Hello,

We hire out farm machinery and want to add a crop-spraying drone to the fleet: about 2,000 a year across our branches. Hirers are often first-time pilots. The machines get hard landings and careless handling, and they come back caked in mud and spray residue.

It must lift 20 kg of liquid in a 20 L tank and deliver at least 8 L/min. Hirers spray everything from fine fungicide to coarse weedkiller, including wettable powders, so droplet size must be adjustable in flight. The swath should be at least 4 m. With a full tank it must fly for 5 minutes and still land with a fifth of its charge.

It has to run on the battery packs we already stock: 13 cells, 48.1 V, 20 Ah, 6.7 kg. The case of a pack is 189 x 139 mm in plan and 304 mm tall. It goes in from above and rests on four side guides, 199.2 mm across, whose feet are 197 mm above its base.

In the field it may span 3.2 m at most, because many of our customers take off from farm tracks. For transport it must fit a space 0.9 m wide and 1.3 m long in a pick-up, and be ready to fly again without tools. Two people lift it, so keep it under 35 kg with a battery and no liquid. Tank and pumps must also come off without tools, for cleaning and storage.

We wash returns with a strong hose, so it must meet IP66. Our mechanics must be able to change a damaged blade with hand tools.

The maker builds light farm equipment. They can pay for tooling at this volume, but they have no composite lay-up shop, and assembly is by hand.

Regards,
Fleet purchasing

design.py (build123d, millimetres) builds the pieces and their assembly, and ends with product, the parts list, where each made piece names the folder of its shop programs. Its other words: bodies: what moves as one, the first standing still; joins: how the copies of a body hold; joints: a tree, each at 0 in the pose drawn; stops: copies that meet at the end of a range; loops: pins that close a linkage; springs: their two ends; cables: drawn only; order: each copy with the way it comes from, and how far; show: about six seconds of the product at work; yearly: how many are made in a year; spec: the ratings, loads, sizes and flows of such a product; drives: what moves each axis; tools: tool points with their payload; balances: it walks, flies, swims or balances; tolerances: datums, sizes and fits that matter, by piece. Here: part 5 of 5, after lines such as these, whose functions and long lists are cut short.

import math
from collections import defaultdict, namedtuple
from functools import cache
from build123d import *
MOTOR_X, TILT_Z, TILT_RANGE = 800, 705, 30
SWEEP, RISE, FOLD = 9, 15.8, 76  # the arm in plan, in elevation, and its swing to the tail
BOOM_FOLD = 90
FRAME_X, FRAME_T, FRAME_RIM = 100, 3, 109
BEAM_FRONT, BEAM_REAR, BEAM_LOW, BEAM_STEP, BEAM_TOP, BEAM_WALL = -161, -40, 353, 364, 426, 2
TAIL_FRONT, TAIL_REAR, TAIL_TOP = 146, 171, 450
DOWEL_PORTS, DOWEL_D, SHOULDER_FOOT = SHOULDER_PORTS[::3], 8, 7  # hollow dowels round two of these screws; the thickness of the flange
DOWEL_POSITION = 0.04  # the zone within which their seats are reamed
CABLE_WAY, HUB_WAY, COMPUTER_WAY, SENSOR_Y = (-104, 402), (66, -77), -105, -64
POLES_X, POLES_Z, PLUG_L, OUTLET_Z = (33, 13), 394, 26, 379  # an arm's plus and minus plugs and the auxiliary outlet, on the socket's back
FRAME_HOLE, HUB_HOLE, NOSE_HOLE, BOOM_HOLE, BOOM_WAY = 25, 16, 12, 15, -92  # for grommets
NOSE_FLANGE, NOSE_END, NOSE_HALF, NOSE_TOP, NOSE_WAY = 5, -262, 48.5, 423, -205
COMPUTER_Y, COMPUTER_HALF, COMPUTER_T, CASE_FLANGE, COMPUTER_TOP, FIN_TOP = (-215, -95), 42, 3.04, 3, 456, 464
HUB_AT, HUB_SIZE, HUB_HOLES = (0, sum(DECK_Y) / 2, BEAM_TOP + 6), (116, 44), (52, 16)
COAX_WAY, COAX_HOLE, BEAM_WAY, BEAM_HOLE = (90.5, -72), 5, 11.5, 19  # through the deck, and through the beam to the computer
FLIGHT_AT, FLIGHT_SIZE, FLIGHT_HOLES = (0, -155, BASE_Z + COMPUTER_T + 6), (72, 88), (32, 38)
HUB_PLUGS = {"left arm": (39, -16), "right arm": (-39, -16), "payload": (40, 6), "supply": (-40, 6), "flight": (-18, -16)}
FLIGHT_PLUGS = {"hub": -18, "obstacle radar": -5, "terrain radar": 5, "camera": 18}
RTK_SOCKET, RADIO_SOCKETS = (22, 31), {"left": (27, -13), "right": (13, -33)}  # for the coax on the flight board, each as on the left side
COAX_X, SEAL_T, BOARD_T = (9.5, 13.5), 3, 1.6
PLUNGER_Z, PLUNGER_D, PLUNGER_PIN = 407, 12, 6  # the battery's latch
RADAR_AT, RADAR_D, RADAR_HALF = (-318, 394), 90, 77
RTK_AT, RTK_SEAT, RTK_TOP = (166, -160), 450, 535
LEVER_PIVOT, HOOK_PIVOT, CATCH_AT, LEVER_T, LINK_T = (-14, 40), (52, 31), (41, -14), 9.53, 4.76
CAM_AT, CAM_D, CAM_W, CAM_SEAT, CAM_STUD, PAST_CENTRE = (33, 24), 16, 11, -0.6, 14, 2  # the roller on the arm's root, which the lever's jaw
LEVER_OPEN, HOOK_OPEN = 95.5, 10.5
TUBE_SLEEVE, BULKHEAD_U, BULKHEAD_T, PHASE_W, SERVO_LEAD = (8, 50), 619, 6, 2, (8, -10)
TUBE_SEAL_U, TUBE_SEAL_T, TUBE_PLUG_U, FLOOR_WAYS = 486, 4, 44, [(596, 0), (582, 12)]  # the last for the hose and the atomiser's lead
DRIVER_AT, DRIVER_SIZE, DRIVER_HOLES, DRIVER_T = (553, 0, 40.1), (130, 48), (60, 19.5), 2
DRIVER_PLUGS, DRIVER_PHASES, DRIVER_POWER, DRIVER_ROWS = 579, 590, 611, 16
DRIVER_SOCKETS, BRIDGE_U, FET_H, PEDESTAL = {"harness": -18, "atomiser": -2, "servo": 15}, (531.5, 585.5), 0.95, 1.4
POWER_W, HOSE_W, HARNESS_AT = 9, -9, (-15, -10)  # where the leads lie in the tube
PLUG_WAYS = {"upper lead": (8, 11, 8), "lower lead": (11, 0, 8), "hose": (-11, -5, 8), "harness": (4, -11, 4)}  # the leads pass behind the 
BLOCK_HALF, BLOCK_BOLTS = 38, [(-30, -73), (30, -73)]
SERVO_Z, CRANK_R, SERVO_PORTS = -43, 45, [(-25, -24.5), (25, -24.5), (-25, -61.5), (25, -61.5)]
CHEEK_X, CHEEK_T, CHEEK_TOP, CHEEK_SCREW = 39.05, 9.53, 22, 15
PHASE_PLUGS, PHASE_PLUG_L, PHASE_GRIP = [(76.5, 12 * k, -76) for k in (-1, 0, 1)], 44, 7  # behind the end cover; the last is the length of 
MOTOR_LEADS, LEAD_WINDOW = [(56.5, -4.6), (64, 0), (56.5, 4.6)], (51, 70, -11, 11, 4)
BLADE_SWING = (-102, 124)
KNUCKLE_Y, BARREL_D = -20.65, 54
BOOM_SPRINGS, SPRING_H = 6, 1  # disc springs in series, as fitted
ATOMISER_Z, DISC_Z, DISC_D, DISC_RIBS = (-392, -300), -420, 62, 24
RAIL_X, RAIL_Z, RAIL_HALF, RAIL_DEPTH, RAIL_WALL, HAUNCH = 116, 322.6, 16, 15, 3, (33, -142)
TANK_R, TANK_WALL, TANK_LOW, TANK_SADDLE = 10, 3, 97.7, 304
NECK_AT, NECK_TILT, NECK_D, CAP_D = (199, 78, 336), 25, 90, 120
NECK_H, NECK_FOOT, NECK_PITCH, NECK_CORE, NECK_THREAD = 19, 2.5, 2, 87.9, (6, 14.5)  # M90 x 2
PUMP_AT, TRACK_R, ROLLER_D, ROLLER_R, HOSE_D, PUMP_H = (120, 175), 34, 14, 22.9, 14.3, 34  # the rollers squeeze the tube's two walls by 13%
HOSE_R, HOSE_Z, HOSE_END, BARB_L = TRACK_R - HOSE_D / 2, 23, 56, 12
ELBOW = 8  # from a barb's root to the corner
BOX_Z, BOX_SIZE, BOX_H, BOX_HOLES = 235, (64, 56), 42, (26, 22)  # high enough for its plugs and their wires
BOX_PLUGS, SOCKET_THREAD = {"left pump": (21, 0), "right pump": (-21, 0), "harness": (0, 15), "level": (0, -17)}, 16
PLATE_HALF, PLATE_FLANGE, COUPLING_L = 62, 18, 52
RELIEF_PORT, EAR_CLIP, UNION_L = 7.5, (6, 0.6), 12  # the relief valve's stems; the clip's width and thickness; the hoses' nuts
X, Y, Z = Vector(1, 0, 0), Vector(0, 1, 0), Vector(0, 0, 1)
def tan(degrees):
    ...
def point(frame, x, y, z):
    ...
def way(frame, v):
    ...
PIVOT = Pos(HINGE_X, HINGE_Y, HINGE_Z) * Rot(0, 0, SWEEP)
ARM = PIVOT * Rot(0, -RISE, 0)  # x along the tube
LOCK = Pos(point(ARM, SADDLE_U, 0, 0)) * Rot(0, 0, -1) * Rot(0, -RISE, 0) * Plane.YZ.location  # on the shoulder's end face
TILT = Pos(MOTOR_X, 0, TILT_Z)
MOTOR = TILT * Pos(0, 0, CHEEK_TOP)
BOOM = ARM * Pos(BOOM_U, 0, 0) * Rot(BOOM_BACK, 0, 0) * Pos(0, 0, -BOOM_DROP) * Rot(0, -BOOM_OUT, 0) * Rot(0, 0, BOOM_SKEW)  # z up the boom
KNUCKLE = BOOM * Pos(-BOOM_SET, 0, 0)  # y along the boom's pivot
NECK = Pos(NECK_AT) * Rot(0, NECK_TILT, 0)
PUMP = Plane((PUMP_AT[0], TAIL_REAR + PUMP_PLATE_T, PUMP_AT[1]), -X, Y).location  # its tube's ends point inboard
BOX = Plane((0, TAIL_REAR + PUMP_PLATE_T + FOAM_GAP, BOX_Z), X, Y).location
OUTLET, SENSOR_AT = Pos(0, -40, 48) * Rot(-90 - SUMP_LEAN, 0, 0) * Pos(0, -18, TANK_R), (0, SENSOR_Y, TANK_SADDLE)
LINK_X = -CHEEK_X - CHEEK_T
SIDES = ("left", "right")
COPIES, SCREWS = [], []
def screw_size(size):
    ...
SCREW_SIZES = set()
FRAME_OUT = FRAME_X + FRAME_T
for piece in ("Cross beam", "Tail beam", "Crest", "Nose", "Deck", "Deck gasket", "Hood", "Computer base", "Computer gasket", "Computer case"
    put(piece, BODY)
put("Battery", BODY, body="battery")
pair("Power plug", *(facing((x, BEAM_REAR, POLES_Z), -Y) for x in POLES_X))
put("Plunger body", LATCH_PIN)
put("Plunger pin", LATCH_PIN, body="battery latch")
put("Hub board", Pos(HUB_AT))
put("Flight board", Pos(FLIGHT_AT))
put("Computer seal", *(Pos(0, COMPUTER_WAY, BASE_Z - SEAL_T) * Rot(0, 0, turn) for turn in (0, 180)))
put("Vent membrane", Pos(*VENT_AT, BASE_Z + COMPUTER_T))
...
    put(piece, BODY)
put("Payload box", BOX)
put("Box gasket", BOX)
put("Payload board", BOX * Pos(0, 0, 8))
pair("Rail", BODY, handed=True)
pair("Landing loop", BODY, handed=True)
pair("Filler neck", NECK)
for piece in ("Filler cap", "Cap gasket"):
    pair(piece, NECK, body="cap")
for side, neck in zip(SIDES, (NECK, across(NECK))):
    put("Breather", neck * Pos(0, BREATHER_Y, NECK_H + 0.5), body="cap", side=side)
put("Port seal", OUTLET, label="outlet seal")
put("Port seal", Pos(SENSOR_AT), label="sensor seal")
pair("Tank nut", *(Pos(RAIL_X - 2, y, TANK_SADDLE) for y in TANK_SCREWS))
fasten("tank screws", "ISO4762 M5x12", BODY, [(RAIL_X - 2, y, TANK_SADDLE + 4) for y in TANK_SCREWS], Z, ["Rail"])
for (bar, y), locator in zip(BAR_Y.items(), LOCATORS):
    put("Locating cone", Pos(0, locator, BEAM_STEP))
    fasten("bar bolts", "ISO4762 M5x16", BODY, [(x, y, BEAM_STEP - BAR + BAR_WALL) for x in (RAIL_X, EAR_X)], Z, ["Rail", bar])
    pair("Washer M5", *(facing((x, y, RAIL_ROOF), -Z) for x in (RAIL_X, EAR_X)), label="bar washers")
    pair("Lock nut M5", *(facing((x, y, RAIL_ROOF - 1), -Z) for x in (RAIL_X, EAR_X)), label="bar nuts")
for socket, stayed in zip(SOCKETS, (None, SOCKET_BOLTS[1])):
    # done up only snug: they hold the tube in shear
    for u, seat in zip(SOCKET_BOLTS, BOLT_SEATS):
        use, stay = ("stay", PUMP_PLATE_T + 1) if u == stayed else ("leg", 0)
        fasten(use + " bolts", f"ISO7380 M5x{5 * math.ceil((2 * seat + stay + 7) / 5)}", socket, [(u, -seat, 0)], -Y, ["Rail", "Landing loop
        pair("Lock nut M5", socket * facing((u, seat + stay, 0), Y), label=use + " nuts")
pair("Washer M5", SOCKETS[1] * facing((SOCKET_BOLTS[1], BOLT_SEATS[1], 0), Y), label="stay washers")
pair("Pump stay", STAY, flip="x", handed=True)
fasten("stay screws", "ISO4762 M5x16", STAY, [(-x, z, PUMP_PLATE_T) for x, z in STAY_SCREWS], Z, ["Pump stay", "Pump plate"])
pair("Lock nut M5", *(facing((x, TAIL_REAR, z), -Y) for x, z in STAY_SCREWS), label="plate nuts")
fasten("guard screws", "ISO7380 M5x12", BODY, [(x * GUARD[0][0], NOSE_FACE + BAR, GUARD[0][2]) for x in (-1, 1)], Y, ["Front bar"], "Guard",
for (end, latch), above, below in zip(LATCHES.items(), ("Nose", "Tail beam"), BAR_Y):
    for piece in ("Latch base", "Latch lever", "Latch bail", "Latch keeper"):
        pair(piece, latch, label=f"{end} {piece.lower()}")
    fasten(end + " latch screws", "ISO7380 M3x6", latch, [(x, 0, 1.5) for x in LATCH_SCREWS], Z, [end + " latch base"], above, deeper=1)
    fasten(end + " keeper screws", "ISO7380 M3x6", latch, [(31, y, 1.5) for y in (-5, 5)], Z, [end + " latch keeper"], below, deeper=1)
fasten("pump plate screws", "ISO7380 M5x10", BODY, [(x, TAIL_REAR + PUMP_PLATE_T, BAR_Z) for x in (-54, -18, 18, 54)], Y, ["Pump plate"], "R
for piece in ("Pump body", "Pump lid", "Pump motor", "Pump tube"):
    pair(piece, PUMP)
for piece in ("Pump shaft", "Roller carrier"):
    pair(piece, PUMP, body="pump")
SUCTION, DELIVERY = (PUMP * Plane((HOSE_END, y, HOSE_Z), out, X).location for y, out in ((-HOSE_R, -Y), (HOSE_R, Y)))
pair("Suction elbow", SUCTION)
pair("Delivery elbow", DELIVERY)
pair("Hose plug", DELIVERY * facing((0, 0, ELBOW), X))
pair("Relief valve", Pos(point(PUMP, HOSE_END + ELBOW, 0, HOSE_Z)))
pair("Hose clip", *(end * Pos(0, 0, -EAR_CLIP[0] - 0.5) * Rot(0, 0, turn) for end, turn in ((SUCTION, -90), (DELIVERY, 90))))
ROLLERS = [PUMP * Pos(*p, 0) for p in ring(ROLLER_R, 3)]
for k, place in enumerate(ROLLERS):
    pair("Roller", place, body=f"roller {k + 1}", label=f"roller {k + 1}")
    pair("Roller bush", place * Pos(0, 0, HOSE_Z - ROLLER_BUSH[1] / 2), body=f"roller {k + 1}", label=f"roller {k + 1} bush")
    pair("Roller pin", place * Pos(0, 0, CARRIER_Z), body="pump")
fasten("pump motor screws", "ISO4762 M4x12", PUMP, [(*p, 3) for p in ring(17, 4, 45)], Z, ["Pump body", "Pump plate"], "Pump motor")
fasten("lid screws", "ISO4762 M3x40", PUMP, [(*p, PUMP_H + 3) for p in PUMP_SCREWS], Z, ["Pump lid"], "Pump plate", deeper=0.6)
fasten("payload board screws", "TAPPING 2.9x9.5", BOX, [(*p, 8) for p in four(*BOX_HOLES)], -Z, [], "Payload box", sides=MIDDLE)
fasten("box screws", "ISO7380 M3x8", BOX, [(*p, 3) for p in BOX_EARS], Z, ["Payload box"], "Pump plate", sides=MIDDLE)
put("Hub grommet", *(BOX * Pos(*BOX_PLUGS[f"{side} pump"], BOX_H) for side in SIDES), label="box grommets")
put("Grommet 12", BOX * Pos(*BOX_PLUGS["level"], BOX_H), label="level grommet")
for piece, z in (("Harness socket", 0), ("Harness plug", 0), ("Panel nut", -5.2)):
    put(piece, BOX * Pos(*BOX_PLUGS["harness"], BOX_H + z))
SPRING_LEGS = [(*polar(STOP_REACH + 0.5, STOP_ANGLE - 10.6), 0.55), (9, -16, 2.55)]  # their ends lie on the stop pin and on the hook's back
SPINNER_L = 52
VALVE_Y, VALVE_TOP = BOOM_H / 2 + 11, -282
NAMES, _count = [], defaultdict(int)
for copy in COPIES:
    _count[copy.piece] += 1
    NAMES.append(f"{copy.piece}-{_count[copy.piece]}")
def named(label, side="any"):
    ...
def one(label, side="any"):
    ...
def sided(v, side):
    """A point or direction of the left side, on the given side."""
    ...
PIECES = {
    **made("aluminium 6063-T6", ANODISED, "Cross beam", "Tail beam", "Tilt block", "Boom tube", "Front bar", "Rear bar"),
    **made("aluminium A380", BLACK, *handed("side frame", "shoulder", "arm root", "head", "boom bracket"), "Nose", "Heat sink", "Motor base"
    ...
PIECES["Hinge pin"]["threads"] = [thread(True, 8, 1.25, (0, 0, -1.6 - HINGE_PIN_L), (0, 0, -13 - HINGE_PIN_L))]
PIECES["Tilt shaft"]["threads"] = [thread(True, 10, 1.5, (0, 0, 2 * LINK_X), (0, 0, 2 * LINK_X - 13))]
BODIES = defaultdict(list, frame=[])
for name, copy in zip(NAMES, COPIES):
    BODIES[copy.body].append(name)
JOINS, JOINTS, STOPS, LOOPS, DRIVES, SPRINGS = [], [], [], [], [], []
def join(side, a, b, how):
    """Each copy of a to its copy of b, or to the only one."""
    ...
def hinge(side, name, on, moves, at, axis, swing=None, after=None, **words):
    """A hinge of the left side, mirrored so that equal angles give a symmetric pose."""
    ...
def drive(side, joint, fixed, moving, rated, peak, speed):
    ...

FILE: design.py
for side in SIDES:
    for a, b, how in [("Hinge bush", "Arm root", "press"), ("Catch pin", "Arm root", "press"), ("Arm tube", "Arm root", "glue"), ("Arm tube", "Head", "glue"), ("Arm sleeve", "Arm tube", "glue"), ("Lamp lens", "Heat sink", "glue"), ("Thermal pad", "Heat sink", "glue"),
                      ("Tilt bearing outer ring", "Tilt block", "press"), ("Motor bearing outer ring", "Motor base", "glue"), ("Magnet ring", "Bell", "glue"), ("Eye bush", "Blade", "glue"),
                      ("Motor shaft", "Bell", "press"), ("Crank", "Servo output", "press"), ("Circlip", "Motor shaft", "snap"), ("Roller pin", "Roller carrier", "press"), ("Filler neck", "Tank", "weld"), ("Tank nut", "Tank", "crimp"), ("Latch bail", "Latch keeper", "clamp"), ("Pump tube", "Pump body", "clamp"),
                      ("Hollow dowel", "Cross beam", "press"), ("Power plug", "Battery socket", "press"), ("Frame grommet", "Side frame", "press"), ("beam grommets", "Cross beam", "press"), ("entry grommet", "Boom tube", "press"), ("Beam grommet", "Cross beam", "press"), ("Coax grommet", "Deck", "press"), ("Stop pin", "Lever", "press"), ("Bulkhead", "Head", "press"), ("Bulkhead", "Sink gasket", "glue"), ("Tube seal", "Arm tube", "press"), ("Tube plug", "Arm tube", "press"), ("hose grommet", "Head", "press"), ("lead grommet", "Head", "press"), ("Sink gasket", "Heat sink", "glue"), ("Drip valve", "Skirt", "press"),
                      ("Motor grommet", "Motor base", "glue"),
                      ("Roller bush", "Roller", "press"), ("Cap gasket", "Filler cap", "press"), ("Friction washer", "Boom bracket", "glue"), ("Breather", "Filler cap", "snap"), ("Suction elbow", "Pump tube", "press"), ("Delivery elbow", "Pump tube", "press"),
                      ("Hose clip", "Pump tube", "clamp"), ("Relief valve", "Suction elbow", "press"), ("Relief valve", "Delivery elbow", "press")]:
        join(side, a, b, how)
    for k, cheek in enumerate(named("Inner cheek", side) + named("Outer cheek", side)):
        JOINS += [[copy, cheek, "press"] for copy in [named("Cheek bush", side)[k], *named("Cheek dowel", side)[2 * k:2 * k + 2]]]
    hinge(side, "lever", "frame", "lever", point(LOCK, *LEVER_PIVOT, 0), way(LOCK, Z), (0, LEVER_OPEN), {"hook": HOOK_OPEN}, holds_by="hand")
    hinge(side, "hook", "lever", "hook", point(LOCK, *HOOK_PIVOT, HOOK_Z), way(LOCK, Z), (0, HOOK_OPEN))
    ends = [[f"{side} {body}", sided(point(LOCK * HOOK_EYE * Pos(0, 0, LEVER_TOP), *leg), side)] for body, leg in zip(("lever", "hook"), SPRING_LEGS)]
    SPRINGS.append({"copy": one("Hook spring", side), "from": ends[0], "to": ends[1]})
    hinge(side, "cam roller", "arm", "cam roller", point(CAM, 0, 0, CAM_W / 2), way(CAM, Z))
    hinge(side, "fold", "frame", "arm", PIVOT.position, Z, (0, FOLD), {"hook": HOOK_OPEN, "lever": 90}, holds_by=[one("Lever", side), one("Cam roller", side)])
    hinge(side, "tilt", "arm", "cradle", TILT.position, X, (-TILT_RANGE, TILT_RANGE))
    hinge(side, "servo", "arm", "crank", point(TILT, -BLOCK_HALF, 0, SERVO_Z), X)
    for link, y in LINKS.items():
        join(side, link + " bushes", link, "press")
        hinge(side, link, "crank", link, point(TILT, LINK_X - 3, y, SERVO_Z), X)
        LOOPS.append({"between": [f"{side} {link}", f"{side} cradle"], "at": sided(point(TILT, LINK_X - 3, y, 0), side), "axis": [1, 0, 0]})
    hinge(side, "rotor", "cradle", "rotor", point(MOTOR, 0, 0, 24), Z)
    for k, (name, copy) in enumerate((n, c) for n, c in zip(NAMES, COPIES) if c.label == "Blade" and c.side == side):
        hinge(side, f"blade {k + 1}", "rotor", f"blade {k + 1}", sided(copy.place.position, side), Z, BLADE_SWING, holds_by=[named("upper washers", side)[k], name])
    hinge(side, "boom", "arm", "boom", point(KNUCKLE, 0, KNUCKLE_Y, 0), way(KNUCKLE, Y), (0, BOOM_FOLD), holds_by=[one("Friction washer", side), one("Knuckle", side)])
    JOINTS.append({"name": f"{side} cap", "type": "screw", "on": "frame", "moves": f"{side} cap", "at": sided(NECK_AT, side), "axis": sided(way(NECK, Z), side), "pitch": NECK_PITCH, "range": [0, 1800], "comes_out": True})
    hinge(side, "disc", "boom", "disc", point(BOOM, 0, 0, ATOMISER_Z[0] + 10), way(BOOM, Z))
    hinge(side, "pump", "frame", "pump", point(PUMP, 0, 0, -10), Y)
    for k, place in enumerate(ROLLERS):
        hinge(side, f"roller {k + 1}", "pump", f"roller {k + 1}", point(place, 0, 0, HOSE_Z), Y)
    STOPS += [{"joint": f"{side} {joint}", "at": at, "between": [one(a, side), one(b, side)]} for joint, at, a, b in [
        ("fold", 0, "Arm root", "Shoulder"), ("fold", FOLD, "Arm sleeve", "Arm holder"), ("lever", 0, "Lever", "Cam roller"), ("lever", LEVER_OPEN, "Lever", "Arm root"), ("hook", 0, "Hook", "Catch pin"), ("hook", HOOK_OPEN, "Hook", "Stop pin"),
        ("boom", 0, "Knuckle", "Boom bracket"), ("boom", BOOM_FOLD, "Knuckle", "Boom bracket")]]
    drive(side, "rotor", "Stator", "Magnet ring", 15, 24, 16800)  # 0.122 N m/A at 125 and 200 A; 2,800 rpm
    drive(side, "tilt", "Servo", "Servo output", 10, 20, 150)
    drive(side, "disc", "Atomiser motor", "Atomiser shaft", 0.15, 0.2, 96000)  # flinging 5 L/min at 16,000 rpm takes 0.134 N m
    drive(side, "pump", "Pump motor", "Pump shaft", 0.9, 1.8, 3000)  # 10 mL a turn: 5 L/min a side
for a, b, how in [("Port seal", "Tank", "snap"), ("Strainer", "outlet seal", "snap"), ("Level sensor", "sensor seal", "snap"), ("Nose grommet", "Nose", "press"), ("box grommets", "Payload box", "press"), ("Computer seal", "Computer base", "glue"), ("Vent membrane", "Computer base", "glue"),
                  ("Deck gasket", "Cross beam", "glue"), ("Computer gasket", "Computer base", "glue"), ("Box gasket", "Pump plate", "glue"), ("level grommet", "Payload box", "press")]:
    join("any", a, b, how)
JOINTS.append({"name": "battery latch", "type": "slide", "on": "frame", "moves": "battery latch", "at": [0, TAIL_REAR - 10, PLUNGER_Z], "axis": [0, 1, 0], "range": [0, PLUNGER_PIN], "holds_by": [one("Plunger body"), one("Plunger pin")]})
JOINTS.append({"name": "battery", "type": "slide", "on": "frame", "moves": "battery", "at": [0, 72, 400], "axis": [0, 0, 1], "range": [0, 380], "after": {"battery latch": PLUNGER_PIN}, "comes_out": True, "holds_by": "hand"})
STOPS.append({"joint": "battery", "at": 0, "between": [one("Battery"), one("Side frame")]})

# ---- Order of assembly
def step(labels, side="any", toward=None, travel=60, **words):
    """Puts the copies of a label on in one step, from a direction given for the left side; several labels go on as one unit."""
    way_in = {"from": sided(toward, side), "travel": travel} if toward is not None else {}
    if "path" in words:
        words["path"] = [sided(move, side) for move in words["path"]]
    if isinstance(labels, str):
        return [{"put": named(labels, side), **way_in, **words}]
    return [{"put": [n for label in labels for n in named(label, side)], **way_in, **words}]


def drive_in(side, *labels, travel=None):
    """Screws, nuts and washers, each along its own axis."""
    steps = []
    for label in labels:
        ways = defaultdict(list)
        for name in named(label, side):
            ways[tuple(sided(way(COPIES[NAMES.index(name)].place, Z), "left"))].append(name)
        for toward, names in ways.items():
            size = PIECES[names[0].rpartition("-")[0]].get("bought", "")
            steps.append({"put": names, "from": list(toward), "travel": travel or (screw_size(size)[2] + 3 if size in SCREW_SIZES else 14)})
    return steps


def swung(side, pivot, angle):
    """The words for a part of the lock that is swung shut about its pivot as it goes in."""
    return {"turn": {"at": sided(point(LOCK, *pivot, 0), side), "axis": sided(way(LOCK, Z), side), "angle": angle if side == "left" else -angle}}


def group(name, side, steps, toward=None, travel=80, path=None, **words):
    name = name if side == "any" else f"{side} {name}"
    way_in = {"path": [sided(move, side) for move in path]} if path else {"from": sided(toward, side), "travel": travel}
    return [{"group": name, "steps": steps}, {"put": ["@" + name], **way_in, **words}]


def arm_steps(s):
    """The controller is plugged up beside the channel, with its leads through the open tube and floor; the slit seals and the split grommet close round them."""
    u, w, a, up = way(ARM, X), way(ARM, Z), way(BOOM, Y), way(BOOM, Z)
    head = step("Head", s) + step("Boom bracket", s, -w) + drive_in(s, "bracket screws")
    sink = step("Heat sink", s) + step("Lamp lens", s, w, 20) + step("Thermal pad", s, -w, 35) + step("Driver board", s, -w, 35) + drive_in(s, "driver screws") + step("Sink gasket", s, -w, 20) + step("Bulkhead", s, -w, 10)
    block = (step("Tilt block", s) + step("inner tilt bearing", s, -X, 12) + step("Tilt spacer", s, X, 80) + step("outer tilt bearing", s, X, 12) + step(["Servo", "Servo output"], s, X, 100) + drive_in(s, "servo screws", "Standoff")
             + step("Crank", s, -X, 12) + drive_in(s, "Crank washer", "crank screw"))
    rotor = step("Bell", s) + step("Motor shaft", s, -Z, 30) + drive_in(s, "Hub washer", "hub bolt") + step("Magnet ring", s, -Z, 60) + step("Motor spring", s, -Z, 50)  # it is then balanced to G 6.3, with putty
    cheeks = []
    for k, (cheek, inward) in enumerate((("Inner cheek", X), ("Outer cheek", -X))):
        fittings = [{"put": [named("Cheek bush", s)[k]], "from": sided(inward, s), "travel": 12}, {"put": named("Cheek dowel", s)[2 * k:2 * k + 2], "from": [0, 0, 1], "travel": 12}]
        cheeks += group(cheek.lower(), s, step(cheek, s) + fittings, -Z, 20)
    motor = (step("Motor base", s) + step("Motor grommet", s, Z, 10) + cheeks + drive_in(s, "cheek screws") + step("upper motor bearing", s, -Z, 90) + step("Bearing spacer", s, -Z, 80)
             + step("lower motor bearing", s, -Z, 60) + step("Stator", s, Z, 50) + drive_in(s, "stator screws") + group("rotor", s, rotor, Z, 70) + step("Circlip", s, -Z, 50) + step("Bearing cap", s, -Z, 50) + drive_in(s, "cap screws"))
    boom = (step("Boom tube", s) + drive_in(s, "entry grommet") + step("Atomiser plug", s, -up, 60) + step("Knuckle", s, up, 60) + drive_in(s, "knuckle screws")
            + group("atomiser", s, step("Atomiser housing", s) + step(["Atomiser motor", "Atomiser shaft"], s, up, 130) + drive_in(s, "atomiser screws") + step("Skirt", s, -up, 45) + drive_in(s, "skirt screws") + step("Disc", s, -up, 20) + drive_in(s, "disc screw"), -up, 50)
            + drive_in(s, "housing screws") + step("Drip valve", s, a, 30) + drive_in(s, "valve screw"))
    links = [st for link in LINKS for st in group(link, s, step(link, s) + drive_in(s, link + " bushes"), -X, 6)]
    return (step("Arm root", s) + drive_in(s, "Hinge bush") + step("Catch pin", s, way(LOCK, Z), 30) + step(["Cam stud", "Cam roller"], s, way(LOCK, Z), 50) + step("Arm tube", s, u, 100) + drive_in(s, "root bolt") + step("Arm sleeve", s, u, 400) + step("Tube seal", s, u, 100)
            + drive_in(s, "Tube sleeve", travel=55) + group("head", s, head, -w) + drive_in(s, "head bolts", "head nuts") + drive_in(s, "hose grommet") + group("controller", s, sink, w, 65) + drive_in(s, "sink screws", "lead grommet") + step("Tube plug", s, -u, 80) + group("tilt drive", s, block, Z, 60) + drive_in(s, "block bolts")
            + group("motor", s, motor, Z, 60) + step("Tilt shaft", s, X, 125) + drive_in(s, "tilt nut") + links + drive_in(s, "link screws")
            + step("Phase plug", s, X, 30) + step("End cover", s, X, 50) + drive_in(s, "cover screws", travel=60) + step("Friction washer", s, a, 40) + group("boom", s, boom, a, 50) + step("pivot washer", s, a, 50)
            + [st for k in range(BOOM_SPRINGS) for st in step(f"disc spring {k + 1}", s, a, 50)] + drive_in(s, "Shoulder screw 8x16", travel=50) + step("Pivot cap", s, -a, 20) + drive_in(s, "pivot cap screw"))


def propeller_steps(s):
    blades = [group(f"blade {k}", s, [{"put": [blade]}, {"put": [bush], "from": [0, 0, -1], "travel": 20}], Z, 40) for k, (blade, bush) in enumerate(zip(named("Blade", s), named("Eye bush", s)), 1)]
    return (step("Lower clamp", s, Z, 20) + drive_in(s, "clamp screws", "Blade bush", "Clamp post", "lower washers") + sum(blades, []) + drive_in(s, "upper washers", "Blade spring")
            + step("Upper clamp", s, Z, 20) + drive_in(s, "Wedge washer", "blade bolts", "post screws", "balancing screw 1", "balancing screw 2"))


def payload_steps():
    steps = step("Tank") + drive_in("any", "Port seal") + step("Strainer", toward=way(OUTLET, Z), travel=40) + step("Level sensor", toward=Z, travel=240) + drive_in("any", "Tank nut")
    rack = step("Rail", "left") + step("Front bar", toward=Z) + step("Rear bar", toward=Z) + step("Rail", "right", -Z) + drive_in("any", "bar bolts", "bar washers", "bar nuts", "Locating cone", travel=45)
    steps += step("Landing loop", "left", X, 200) + step("Landing loop", "right", X, 200) + group("rack", "any", rack + step("Guard", toward=-Y, travel=50) + drive_in("any", "guard screws"), Z, 150) + drive_in("any", "tank screws", travel=50)
    for s in SIDES:
        steps += step("Filler neck", s, way(NECK, Z), 20) + drive_in(s, "leg bolts", "leg nuts")
    pumps = step("Pump plate")
    for s in SIDES:
        steps += step("front latch keeper", s, -Y, 20) + step("rear latch keeper", s, Y, 20) + drive_in(s, "front keeper screws", "rear keeper screws")
        steps += group("cap", s, step("Filler cap", s) + step("Cap gasket", s, -way(NECK, Z), 20) + drive_in(s, "Breather"), way(NECK, Z), 20)
        pumps += (step(["Pump motor", "Pump shaft"], s, -Y, 40) + step("Pump body", s, Y, 40) + drive_in(s, "pump motor screws", travel=45) + group("carrier", s, step("Roller carrier", s) + step("Roller pin", s, Y, 10), Y, 40)
                  + group("tube", s, step("Pump tube", s) + drive_in(s, "Hose clip") + group("tees", s, step(["Delivery elbow", "Hose plug"], s) + step("Relief valve", s, -Z, 12) + step("Suction elbow", s, -Z, 12), way(DELIVERY, Z), 14), Y, 40)
                  + [st for k in (1, 2, 3) for st in group(f"roller {k}", s, step(f"roller {k}", s) + step(f"roller {k} bush", s, Y, 22), Y, 40)] + step("Pump lid", s, Y, 20) + drive_in(s, "lid screws"))
    box = step("Payload box") + drive_in("any", "box grommets", "level grommet") + step(["Harness socket", "Harness plug"], toward=Y, travel=15) + step("Panel nut", toward=-Y, travel=45) + step("Payload board", toward=-Y, travel=20)
    pumps += step("Box gasket", toward=Y, travel=10) + group("payload hub", "any", box + drive_in("any", "payload board screws"), Y, 20) + drive_in("any", "box screws")
    pumps += step("Pump stay", toward=Y, travel=40) + drive_in("any", "stay screws", "plate nuts")
    return steps + group("pumps", "any", pumps, Y, 65) + drive_in("any", "pump plate screws") + step("stay washers", toward=Z, travel=20) + drive_in("any", "stay bolts", "stay nuts")


ORDER = step("Cross beam") + drive_in("any", "Hollow dowel", "beam grommets", "Beam grommet", "hub spacers") + step("Hub board", toward=Z) + drive_in("any", "hub screws")
for side in SIDES:
    ORDER += (group("side frame", side, step("Side frame", side) + drive_in(side, "Frame grommet"), X, 60) + drive_in(side, "frame screws") + (step("Tail beam", toward=Y) if side == "left" else []) + drive_in(side, "tail screws") + step("Name plate", side, X) + drive_in(side, "plate screws")
              + step("Arm holder", side, X) + drive_in(side, "holder screws") + step("Shoulder", side, X) + drive_in(side, "shoulder screws") + step("RTK antenna", side, way(Rot(1, 0, 0), Z), 20))
ORDER += group("nose", "any", step("Nose") + drive_in("any", "Nose grommet") + step("Obstacle radar", toward=-Y) + drive_in("any", "radar screws", travel=120) + drive_in("any", "radar side screws") + step("Terrain radar", toward=-Z) + drive_in("any", "terrain screws") + step("Camera", toward=-Z) + drive_in("any", "camera screws"), -Y)
ORDER += drive_in("any", "nose screws", travel=220) + drive_in("any", "Damper")
ORDER += group("base", "any", step("Computer base") + drive_in("any", "Vent membrane") + [{"put": [name], "from": [0, 0, -1], "travel": 10} for name in named("Computer seal")], Z, 60) + drive_in("any", "base screws")
ORDER += drive_in("any", "flight spacers") + step("Flight board", toward=Z) + drive_in("any", "flight screws") + step("Computer gasket", toward=Z) + step("Computer case", toward=Z) + drive_in("any", "case screws")  # plugged in before it is covered
for side in SIDES:
    ORDER += (group("arm", side, arm_steps(side), path=[(0, 70, 0), (300, 0, 0)]) + step("Hinge pin", side, Z, 125) + drive_in(side, "hinge washer", "hinge nut")
              + step("Lever", side, way(LOCK, Y), 60, **swung(side, LEVER_PIVOT, 60)) + drive_in(side, "Lever sleeve", "lever screw", "Hook spring")
              + step("Hook", side, way(LOCK, Z), 25, **swung(side, HOOK_PIVOT, 30)) + drive_in(side, "Hook sleeve", "Washer M6", "hook screw") + drive_in(side, "Stop pin", travel=30))
# The arms' power leads are drawn out through the beam's rear wall and plugged onto the socket, which is then pushed home.
ORDER += group("socket", "any", step("Battery socket") + drive_in("any", "Power plug", travel=20), Y, 40) + drive_in("any", "socket screws") + step("Crest", toward=Z) + drive_in("any", "crest screws") + step("Deck gasket", toward=Z)
ORDER += group("hood", "any", step("Deck") + drive_in("any", "Coax grommet") + step("Hood", toward=Z) + drive_in("any", "hood screws", travel=70), Z, 120) + drive_in("any", "deck screws", travel=60) + drive_in("any", "hood side screw")
for side in SIDES:
    ORDER += step("Radio antenna", side, Z) + drive_in(side, "radio screws", travel=70) + step("Handle", side, Z) + drive_in(side, "handle screw", "handle tail screw")
ORDER += group("payload", "any", payload_steps(), -Z, 150)
for side in SIDES:
    for end, out in (("front", -Y), ("rear", Y)):
        ORDER += step([f"{end} latch {part}" for part in ("base", "lever", "bail")], side, path=[(0, 0, -3.5), out * 20]) + drive_in(side, end + " latch screws", travel=22)
    ORDER += propeller_steps(side)
ORDER += step("Battery", toward=Z, travel=380) + step(["Plunger body", "Plunger pin"], toward=Y, travel=35)

# ---- Cables and hoses
# Pack rail: battery 48.1 V, 150 A in hover and 400 A for moments, through its own switch and fuse and the anti-spark socket.
#   Each driver board takes up to 200 A on two plugged 16 mm2 leads and feeds its rotor on three plugged 10 mm2 phase leads (sensorless, no brake).
#   It measures current, rail and temperature, and a comparator blocks its gates at 250 A.
#   It also feeds the tilt servo (1.7 A, 3.4 at peak, with its encoder; fuse 5 A, contacts 8.5 A) and the atomiser (6 A, 8.2 at peak; fuse 10 A, two contacts a pole),
#   each by a latched plug and a cable that carries the CAN bus too, and its own logic by a fuse of 1 A.
# Auxiliary rail: 48.1 V, 6 A at peak, from the socket's fused outlet to the hub board, with the CAN bus of the battery's gauge.
#   Arm harness (CAN, stop line and its return) to each driver board.
#   Payload harness (CAN and 2.6 A, 5.2 at peak; fuse 8 A, contacts 8.5 A) by a bayonet plug to the payload board, which reads the level sensor and switches both pump motors (2.6 A each at peak, with Hall sensors);
#   a direction line to each, one high and one low, turns the mirrored heads opposite ways.
# Avionics rails, each from a converter and a fuse of its own on the hub: 5 V for the flight board, 12 V 0.7 A for the obstacle radar, 12 V 0.4 A for the terrain radar and the camera.
#   The camera sends by USB to the flight board's 2.4 GHz module; the other radio antenna serves the 915 MHz command link; the RTK antennas are fed up their coax.
# Stop: the battery's button switches the supply; the remote stop pulls the stop line low, which blocks the drivers' gates, and has the payload board open the pump switch.
CABLES = []


Lie = namedtuple("Lie", "at along")  # a point and its direction, where a cable bows freely


def cable(d, finish, side, *route):
    """The route names a body, then the corners that lie on it, as on the left side. Corners are bent to three diameters and a little more."""
    corners, body = [], "frame"
    for item in route:
        if isinstance(item, str):
            body = item if item == "frame" else f"{side} {item}"
        else:
            corners.append((body, Vector(item.at), Vector(item.along).normalized()) if isinstance(item, Lie) else (body, Vector(item), None))
    legs = [(b[1] - a[1]).normalized() for a, b in zip(corners, corners[1:])]
    through = [(*corners[0][:2], legs[0])]
    for (body, p, along), a, b in zip(corners[1:], legs, legs[1:]):
        reach = max(3.2 * d * tan(a.get_angle(b) / 2), 1)
        through += [(body, p - a * reach, a), (body, p + b * reach, b)] if along is None else [(body, p, along)]
    CABLES.append({"d": d, "finish": finish, "through": [[body, sided(p, side), sided(along, side)] for body, p, along in through + [(*corners[-1][:2], legs[-1])]]})


def on(frame, *points):
    return [point(frame, *p) for p in points]


def to_hub(plug, dx, dy, low=400):
    """Up through the beam's top and over onto a plug of the hub board."""
    (x, y), way_x, way_y = HUB_PLUGS[plug], HUB_WAY[0] + dx, HUB_WAY[1] + dy
    return [(way_x, way_y, low), (way_x, way_y, 460), (abs(x), HUB_AT[1] + y, 460), (abs(x), HUB_AT[1] + y, HUB_AT[2] + BOARD_T)]


def to_computer(x, z):
    """Up through the beam's top to a plug on the flight board's rear edge."""
    return [(x, COMPUTER_WAY, z), (x, COMPUTER_WAY, FLIGHT_AT[2] + 3.5), (x, FLIGHT_AT[1] + FLIGHT_SIZE[1] / 2 - 2, FLIGHT_AT[2] + 3.5)]


def to_receiver(x, socket, z):
    across, along = socket[0], FLIGHT_AT[1] + socket[1]
    return [(x, COMPUTER_WAY, z), (x, COMPUTER_WAY, COMPUTER_TOP - 4.5), (across, along + 7, COMPUTER_TOP - 4.5), (across, along, FLIGHT_AT[2] + BOARD_T)]


def in_grommet(x, dy, dz):
    return x, CABLE_WAY[0] + dy, CABLE_WAY[1] + dz


def into_arm(name, past_pin, along):
    """In a free bow past the hinge's pin, and through the tube's plug."""
    return [Lie(point(ARM, *past_pin), way(ARM, along)), *(Lie(point(ARM, TUBE_PLUG_U + u, *PLUG_WAYS[name][:2]), way(ARM, X)) for u in (-3, 10))]


def from_driver(socket, sign, w):
    """Down from a socket under the driver board, which lies the same way round on both sides."""
    return on(ARM, *((DRIVER_PLUGS, DRIVER_SOCKETS[socket] * sign, level) for level in (DRIVER_W, w)))


LEAD, COAX = "black rubber", "grey rubber"
DRIVER_W, SPOUT = DRIVER_AT[2], point(OUTLET, 24, 0, 11)
SLACK_LOOP, OVER_LEADS = [((13, -124), -Y), ((38, -149), X), ((63, -127), (1, 7, 0))], 412.5  # 70 of each power lead lie spare in the beam, to draw out the socket or lift the controller

for side in SIDES:
    sign = 1 if side == "left" else -1
    bows = into_arm("upper lead", (11, 13, 6), (7, -1, 3)), into_arm("lower lead", (13, 13, -3), (7, -1, 2))
    for x, bow, lane, pole, colour in zip(POLES_X, bows, (4.3, -4.3), (sign, -sign), ("red rubber", LEAD)):
        start, t = [(x, BEAM_REAR - PLUG_L, POLES_Z), Lie((x, BEAM_REAR - PLUG_L - 3, POLES_Z), -Y)], pole * DRIVER_ROWS / 2
        loop = [Lie((*p, CABLE_WAY[1] + lane), along) for p, along in SLACK_LOOP] + [Lie(in_grommet(90, -1, lane), X), Lie(in_grommet(108, 3, lane), (7, 1.5, 1))]
        cable(8, colour, side, *start, *loop, "arm", *bow, *on(ARM, (440, t, POWER_W), (DRIVER_POWER, t, POWER_W), (DRIVER_POWER, t, DRIVER_W)))
    t, w = HARNESS_AT[0] * sign, HARNESS_AT[1]
    cable(4, LEAD, side, *to_hub("left arm", -2.5, -2.5, 388)[::-1], in_grommet(78, -7, -12), Lie(in_grommet(98, -7, -4), (10, 0, 1)), "arm", *into_arm("harness", (4, 11, -13), (10, -1, 1)),
          *on(ARM, (250, 0.6 * t, -17), (440, t, w), (DRIVER_PLUGS + 5, t, w)), from_driver("harness", sign, w)[0])
    for k, ((x, y), plug) in enumerate(zip(MOTOR_LEADS, PHASE_PLUGS), -1):
        behind_cover = [(*plug[:2], z) for z in (-104, -16)]
        cable(6.5, LEAD, side, "arm", *on(ARM, (DRIVER_PHASES, DRIVER_ROWS * k, DRIVER_W), (DRIVER_PHASES, DRIVER_ROWS * k, PHASE_W), (640, DRIVER_ROWS * k, PHASE_W)), *on(TILT, *behind_cover), "cradle", *on(TILT, (x, y, 12), (x, y, CHEEK_TOP + 8)))
    cable(4, LEAD, side, "arm", *from_driver("servo", sign, SERVO_LEAD[1]), *on(ARM, (606, *SERVO_LEAD), (630, *SERVO_LEAD), (660, 19, -10)), *on(TILT, (52, 17, -96), (52, 12, SERVO_Z - 14.7)))
    cable(5, LEAD, side, "arm", *from_driver("atomiser", sign, 4), *on(ARM, (*FLOOR_WAYS[1], -16), (*FLOOR_WAYS[1], -56)), *on(BOOM, (56, 28, 12), (-12, 30, 10)), "boom", *on(BOOM, (0, 44, BOOM_WAY), (0, 0, BOOM_WAY), (0, 0, ATOMISER_Z[0] + 2.5 + SPINNER_L)))
    hose = on(DELIVERY, (COUPLING_L, 0, ELBOW), (COUPLING_L + 20, 0, ELBOW)) + [(104, 203, 372), (124, 174, 382), (117, 100, 376), (117, -20, 372), Lie((115, -94, 385.5), (1, -10, 1.5))]
    cable(8, LEAD, side, *hose, "arm", *into_arm("hose", (-17, -15.5, -4), (10, -4, 6)), *on(ARM, (440, 0, HOSE_W), (*FLOOR_WAYS[0], HOSE_W), (*FLOOR_WAYS[0], -74)), *on(BOOM, (58, 34, 0), (4, 40, 4)), "boom", *on(BOOM, (9, VALVE_Y - 4, -110), (0, VALVE_Y - 4, -200), (0, VALVE_Y, VALVE_TOP)))
    cable(12, "white rubber", side, SPOUT, SPOUT + X * 50, *on(SUCTION, (72, 0, ELBOW), (ELBOW + UNION_L, 0, ELBOW)))
    cable(4, LEAD, side, *on(BOX, (*BOX_PLUGS["left pump"], 8 + BOARD_T), (*BOX_PLUGS["left pump"], BOX_H + 16), (40, 92, BOX_H + 16), (40, 92, -22), (PUMP_AT[0] - 21, BOX_Z - PUMP_AT[1], -22)))
    cable(2, COAX, side, (*RTK_AT, RTK_SEAT + 2), (*RTK_AT, 431), (124, -120, 433), *(in_grommet(x, -7, 6) for x in (120, 92)), (76, -116, OVER_LEADS), *to_receiver(COAX_X[1], RTK_SOCKET, OVER_LEADS))
    way_down = HUB_WAY[0] + 3.5, HUB_WAY[1] - 3.5
    cable(2, COAX, side, (*COAX_WAY, 468), (*COAX_WAY, 452), (88, -82, 440), (*way_down, 440), (*way_down, 408), *to_receiver(COAX_X[0], RADIO_SOCKETS[side], 408))
cable(5, LEAD, "right", (0, BEAM_REAR, OUTLET_Z), (0, -62, OUTLET_Z), (HUB_WAY[0] - 2, HUB_WAY[1] + 3, OUTLET_Z), *to_hub("supply", -2, 3)[1:])
cable(4, LEAD, "left", *to_hub("payload", 1, 3)[::-1], in_grommet(88, 7, 0), Lie(in_grommet(108, 8.5, 0), X), Lie((119, -79, 392), (-2, 10, -7)), (113, -50, 383), (112, -10, 382), (113, 100, 386), (128, 190, 398), (90, 222, 345), *on(BOX, *((*BOX_PLUGS["harness"], BOX_H + z) for z in (62, 40))))
cable(4, LEAD, "left", *on(BOX, *((*BOX_PLUGS["harness"], z) for z in (BOX_H - 9, 8 + BOARD_T))))
cable(3, LEAD, "right", *to_hub("flight", 3.5, 1, 410)[::-1], *to_computer(-FLIGHT_PLUGS["hub"], 410))
under_rail = [(x, y, TANK_SADDLE + 1.8) for x, y in ((60, SENSOR_Y), (RAIL_X + 9, SENSOR_Y), (RAIL_X + 9, 146))]
cable(3, LEAD, "left", (15, SENSOR_Y, TANK_SADDLE + 6), *under_rail, (90, 190, 280), (76, 230, 275), *on(BOX, *((*BOX_PLUGS["level"], z) for z in (BOX_H + 16, 8 + BOARD_T))))
cable(3, LEAD, "left", (0, NOSE_END, RADAR_AT[1]), (0, -130, RADAR_AT[1]), *to_computer(FLIGHT_PLUGS["obstacle radar"], RADAR_AT[1]))
for plug, x, y, z in (("terrain radar", -2.5, -223, 332), ("camera", 2.5, -265.5, 296)):
    cable(3, LEAD, "left", (x, y, z), (x, NOSE_WAY, z), (x, NOSE_WAY, 388), (x, -140, 388), *to_computer(FLIGHT_PLUGS[plug], 388))


# Liquid: tank, strainer, suction hose, pump tube (bridged by the relief valve), arm hose, anti-drip valve, disc. Every hose end has a clip or a union nut.
FLOWS = [{"of": "water", "bar": 0.03, "in": sided(point(NECK, 0, 0, 8), side), "out": sided(SPOUT - X * 3, side), "bore": 6} for side in SIDES]
FLOWS += [{"of": "water", "bar": 0.5, "in": sided(point(BOOM, 0, VALVE_Y, VALVE_TOP - 3), side), "out": sided(point(BOOM, 0, -5, DISC_Z + 13), side), "bore": 3} for side in SIDES]


def by_hand(seconds, **angles):
    """The operator sets these joints on both sides."""
    return {"move": {f"{side} {joint}": angle for side in SIDES for joint, angle in angles.items()}, "seconds": seconds}


def flying(seconds, turns, left, right):
    """Rotors, pumps and discs run on to so many turns, while the rotors tilt to these angles."""
    spin = {f"{side} {joint}": 360 * turns * ratio for side in SIDES for joint, ratio in (("rotor", 1), ("disc", -1 if side == "left" else 1), ("pump", 0.25))}
    return {"move": {**spin, "left tilt": left, "right tilt": right}, "seconds": seconds, "steady": True}


def dowel_places(faces, hand=1):
    """The seats of the shoulders' dowels, in a piece's faces at these x."""
    return {"features": [{"at": [x, hand * y, z], "d": DOWEL_D, "position": DOWEL_POSITION} for x in faces for y, z in DOWEL_PORTS]}


TOLERANCES = {"Cross beam": dowel_places((2 - FRAME_X, FRAME_X - 2))}
for side, hand in zip(SIDES, (1, -1)):
    TOLERANCES |= {f"{side.title()} side frame": dowel_places([FRAME_X + FRAME_T / 2], hand), f"{side.title()} shoulder": dowel_places([FRAME_OUT + 2], hand)}


product = {
    "name": "Twin-rotor spraying drone, 20 L",
    "yearly": 2000,
    "balances": True,
    "pieces": PIECES,
    "bodies": dict(BODIES),
    "joins": JOINS,
    "joints": JOINTS,
    "stops": STOPS,
    "loops": LOOPS,
    "springs": SPRINGS,
    "drives": DRIVES,
    "tolerances": TOLERANCES,
    "tools": [{"on": one("Tank"), "at": [0, -60, 200], "payload_kg": 20}],
    "cables": CABLES,
    "order": ORDER,
    "show": [by_hand(0.2, hook=HOOK_OPEN), by_hand(0.3, lever=90), by_hand(0.7, fold=40, boom=50), by_hand(0.7, fold=0, boom=0), by_hand(0.3, lever=0), by_hand(0.2, hook=0),
             flying(1, 2, 25, 25), flying(1, 4, -25, -25), flying(1, 6, 20, -20), flying(1, 8, 0, 0)],
    "spec": {
        "grams": 28000,  # an estimate, with battery and empty tank
        "volts": 48.1,
        "ip": 66,
        "flows": FLOWS,
        "loads": [{"on": name, "newtons": 440, "way": [0, 0, 1]} for name in named("Motor base")],  # full thrust
    },
}
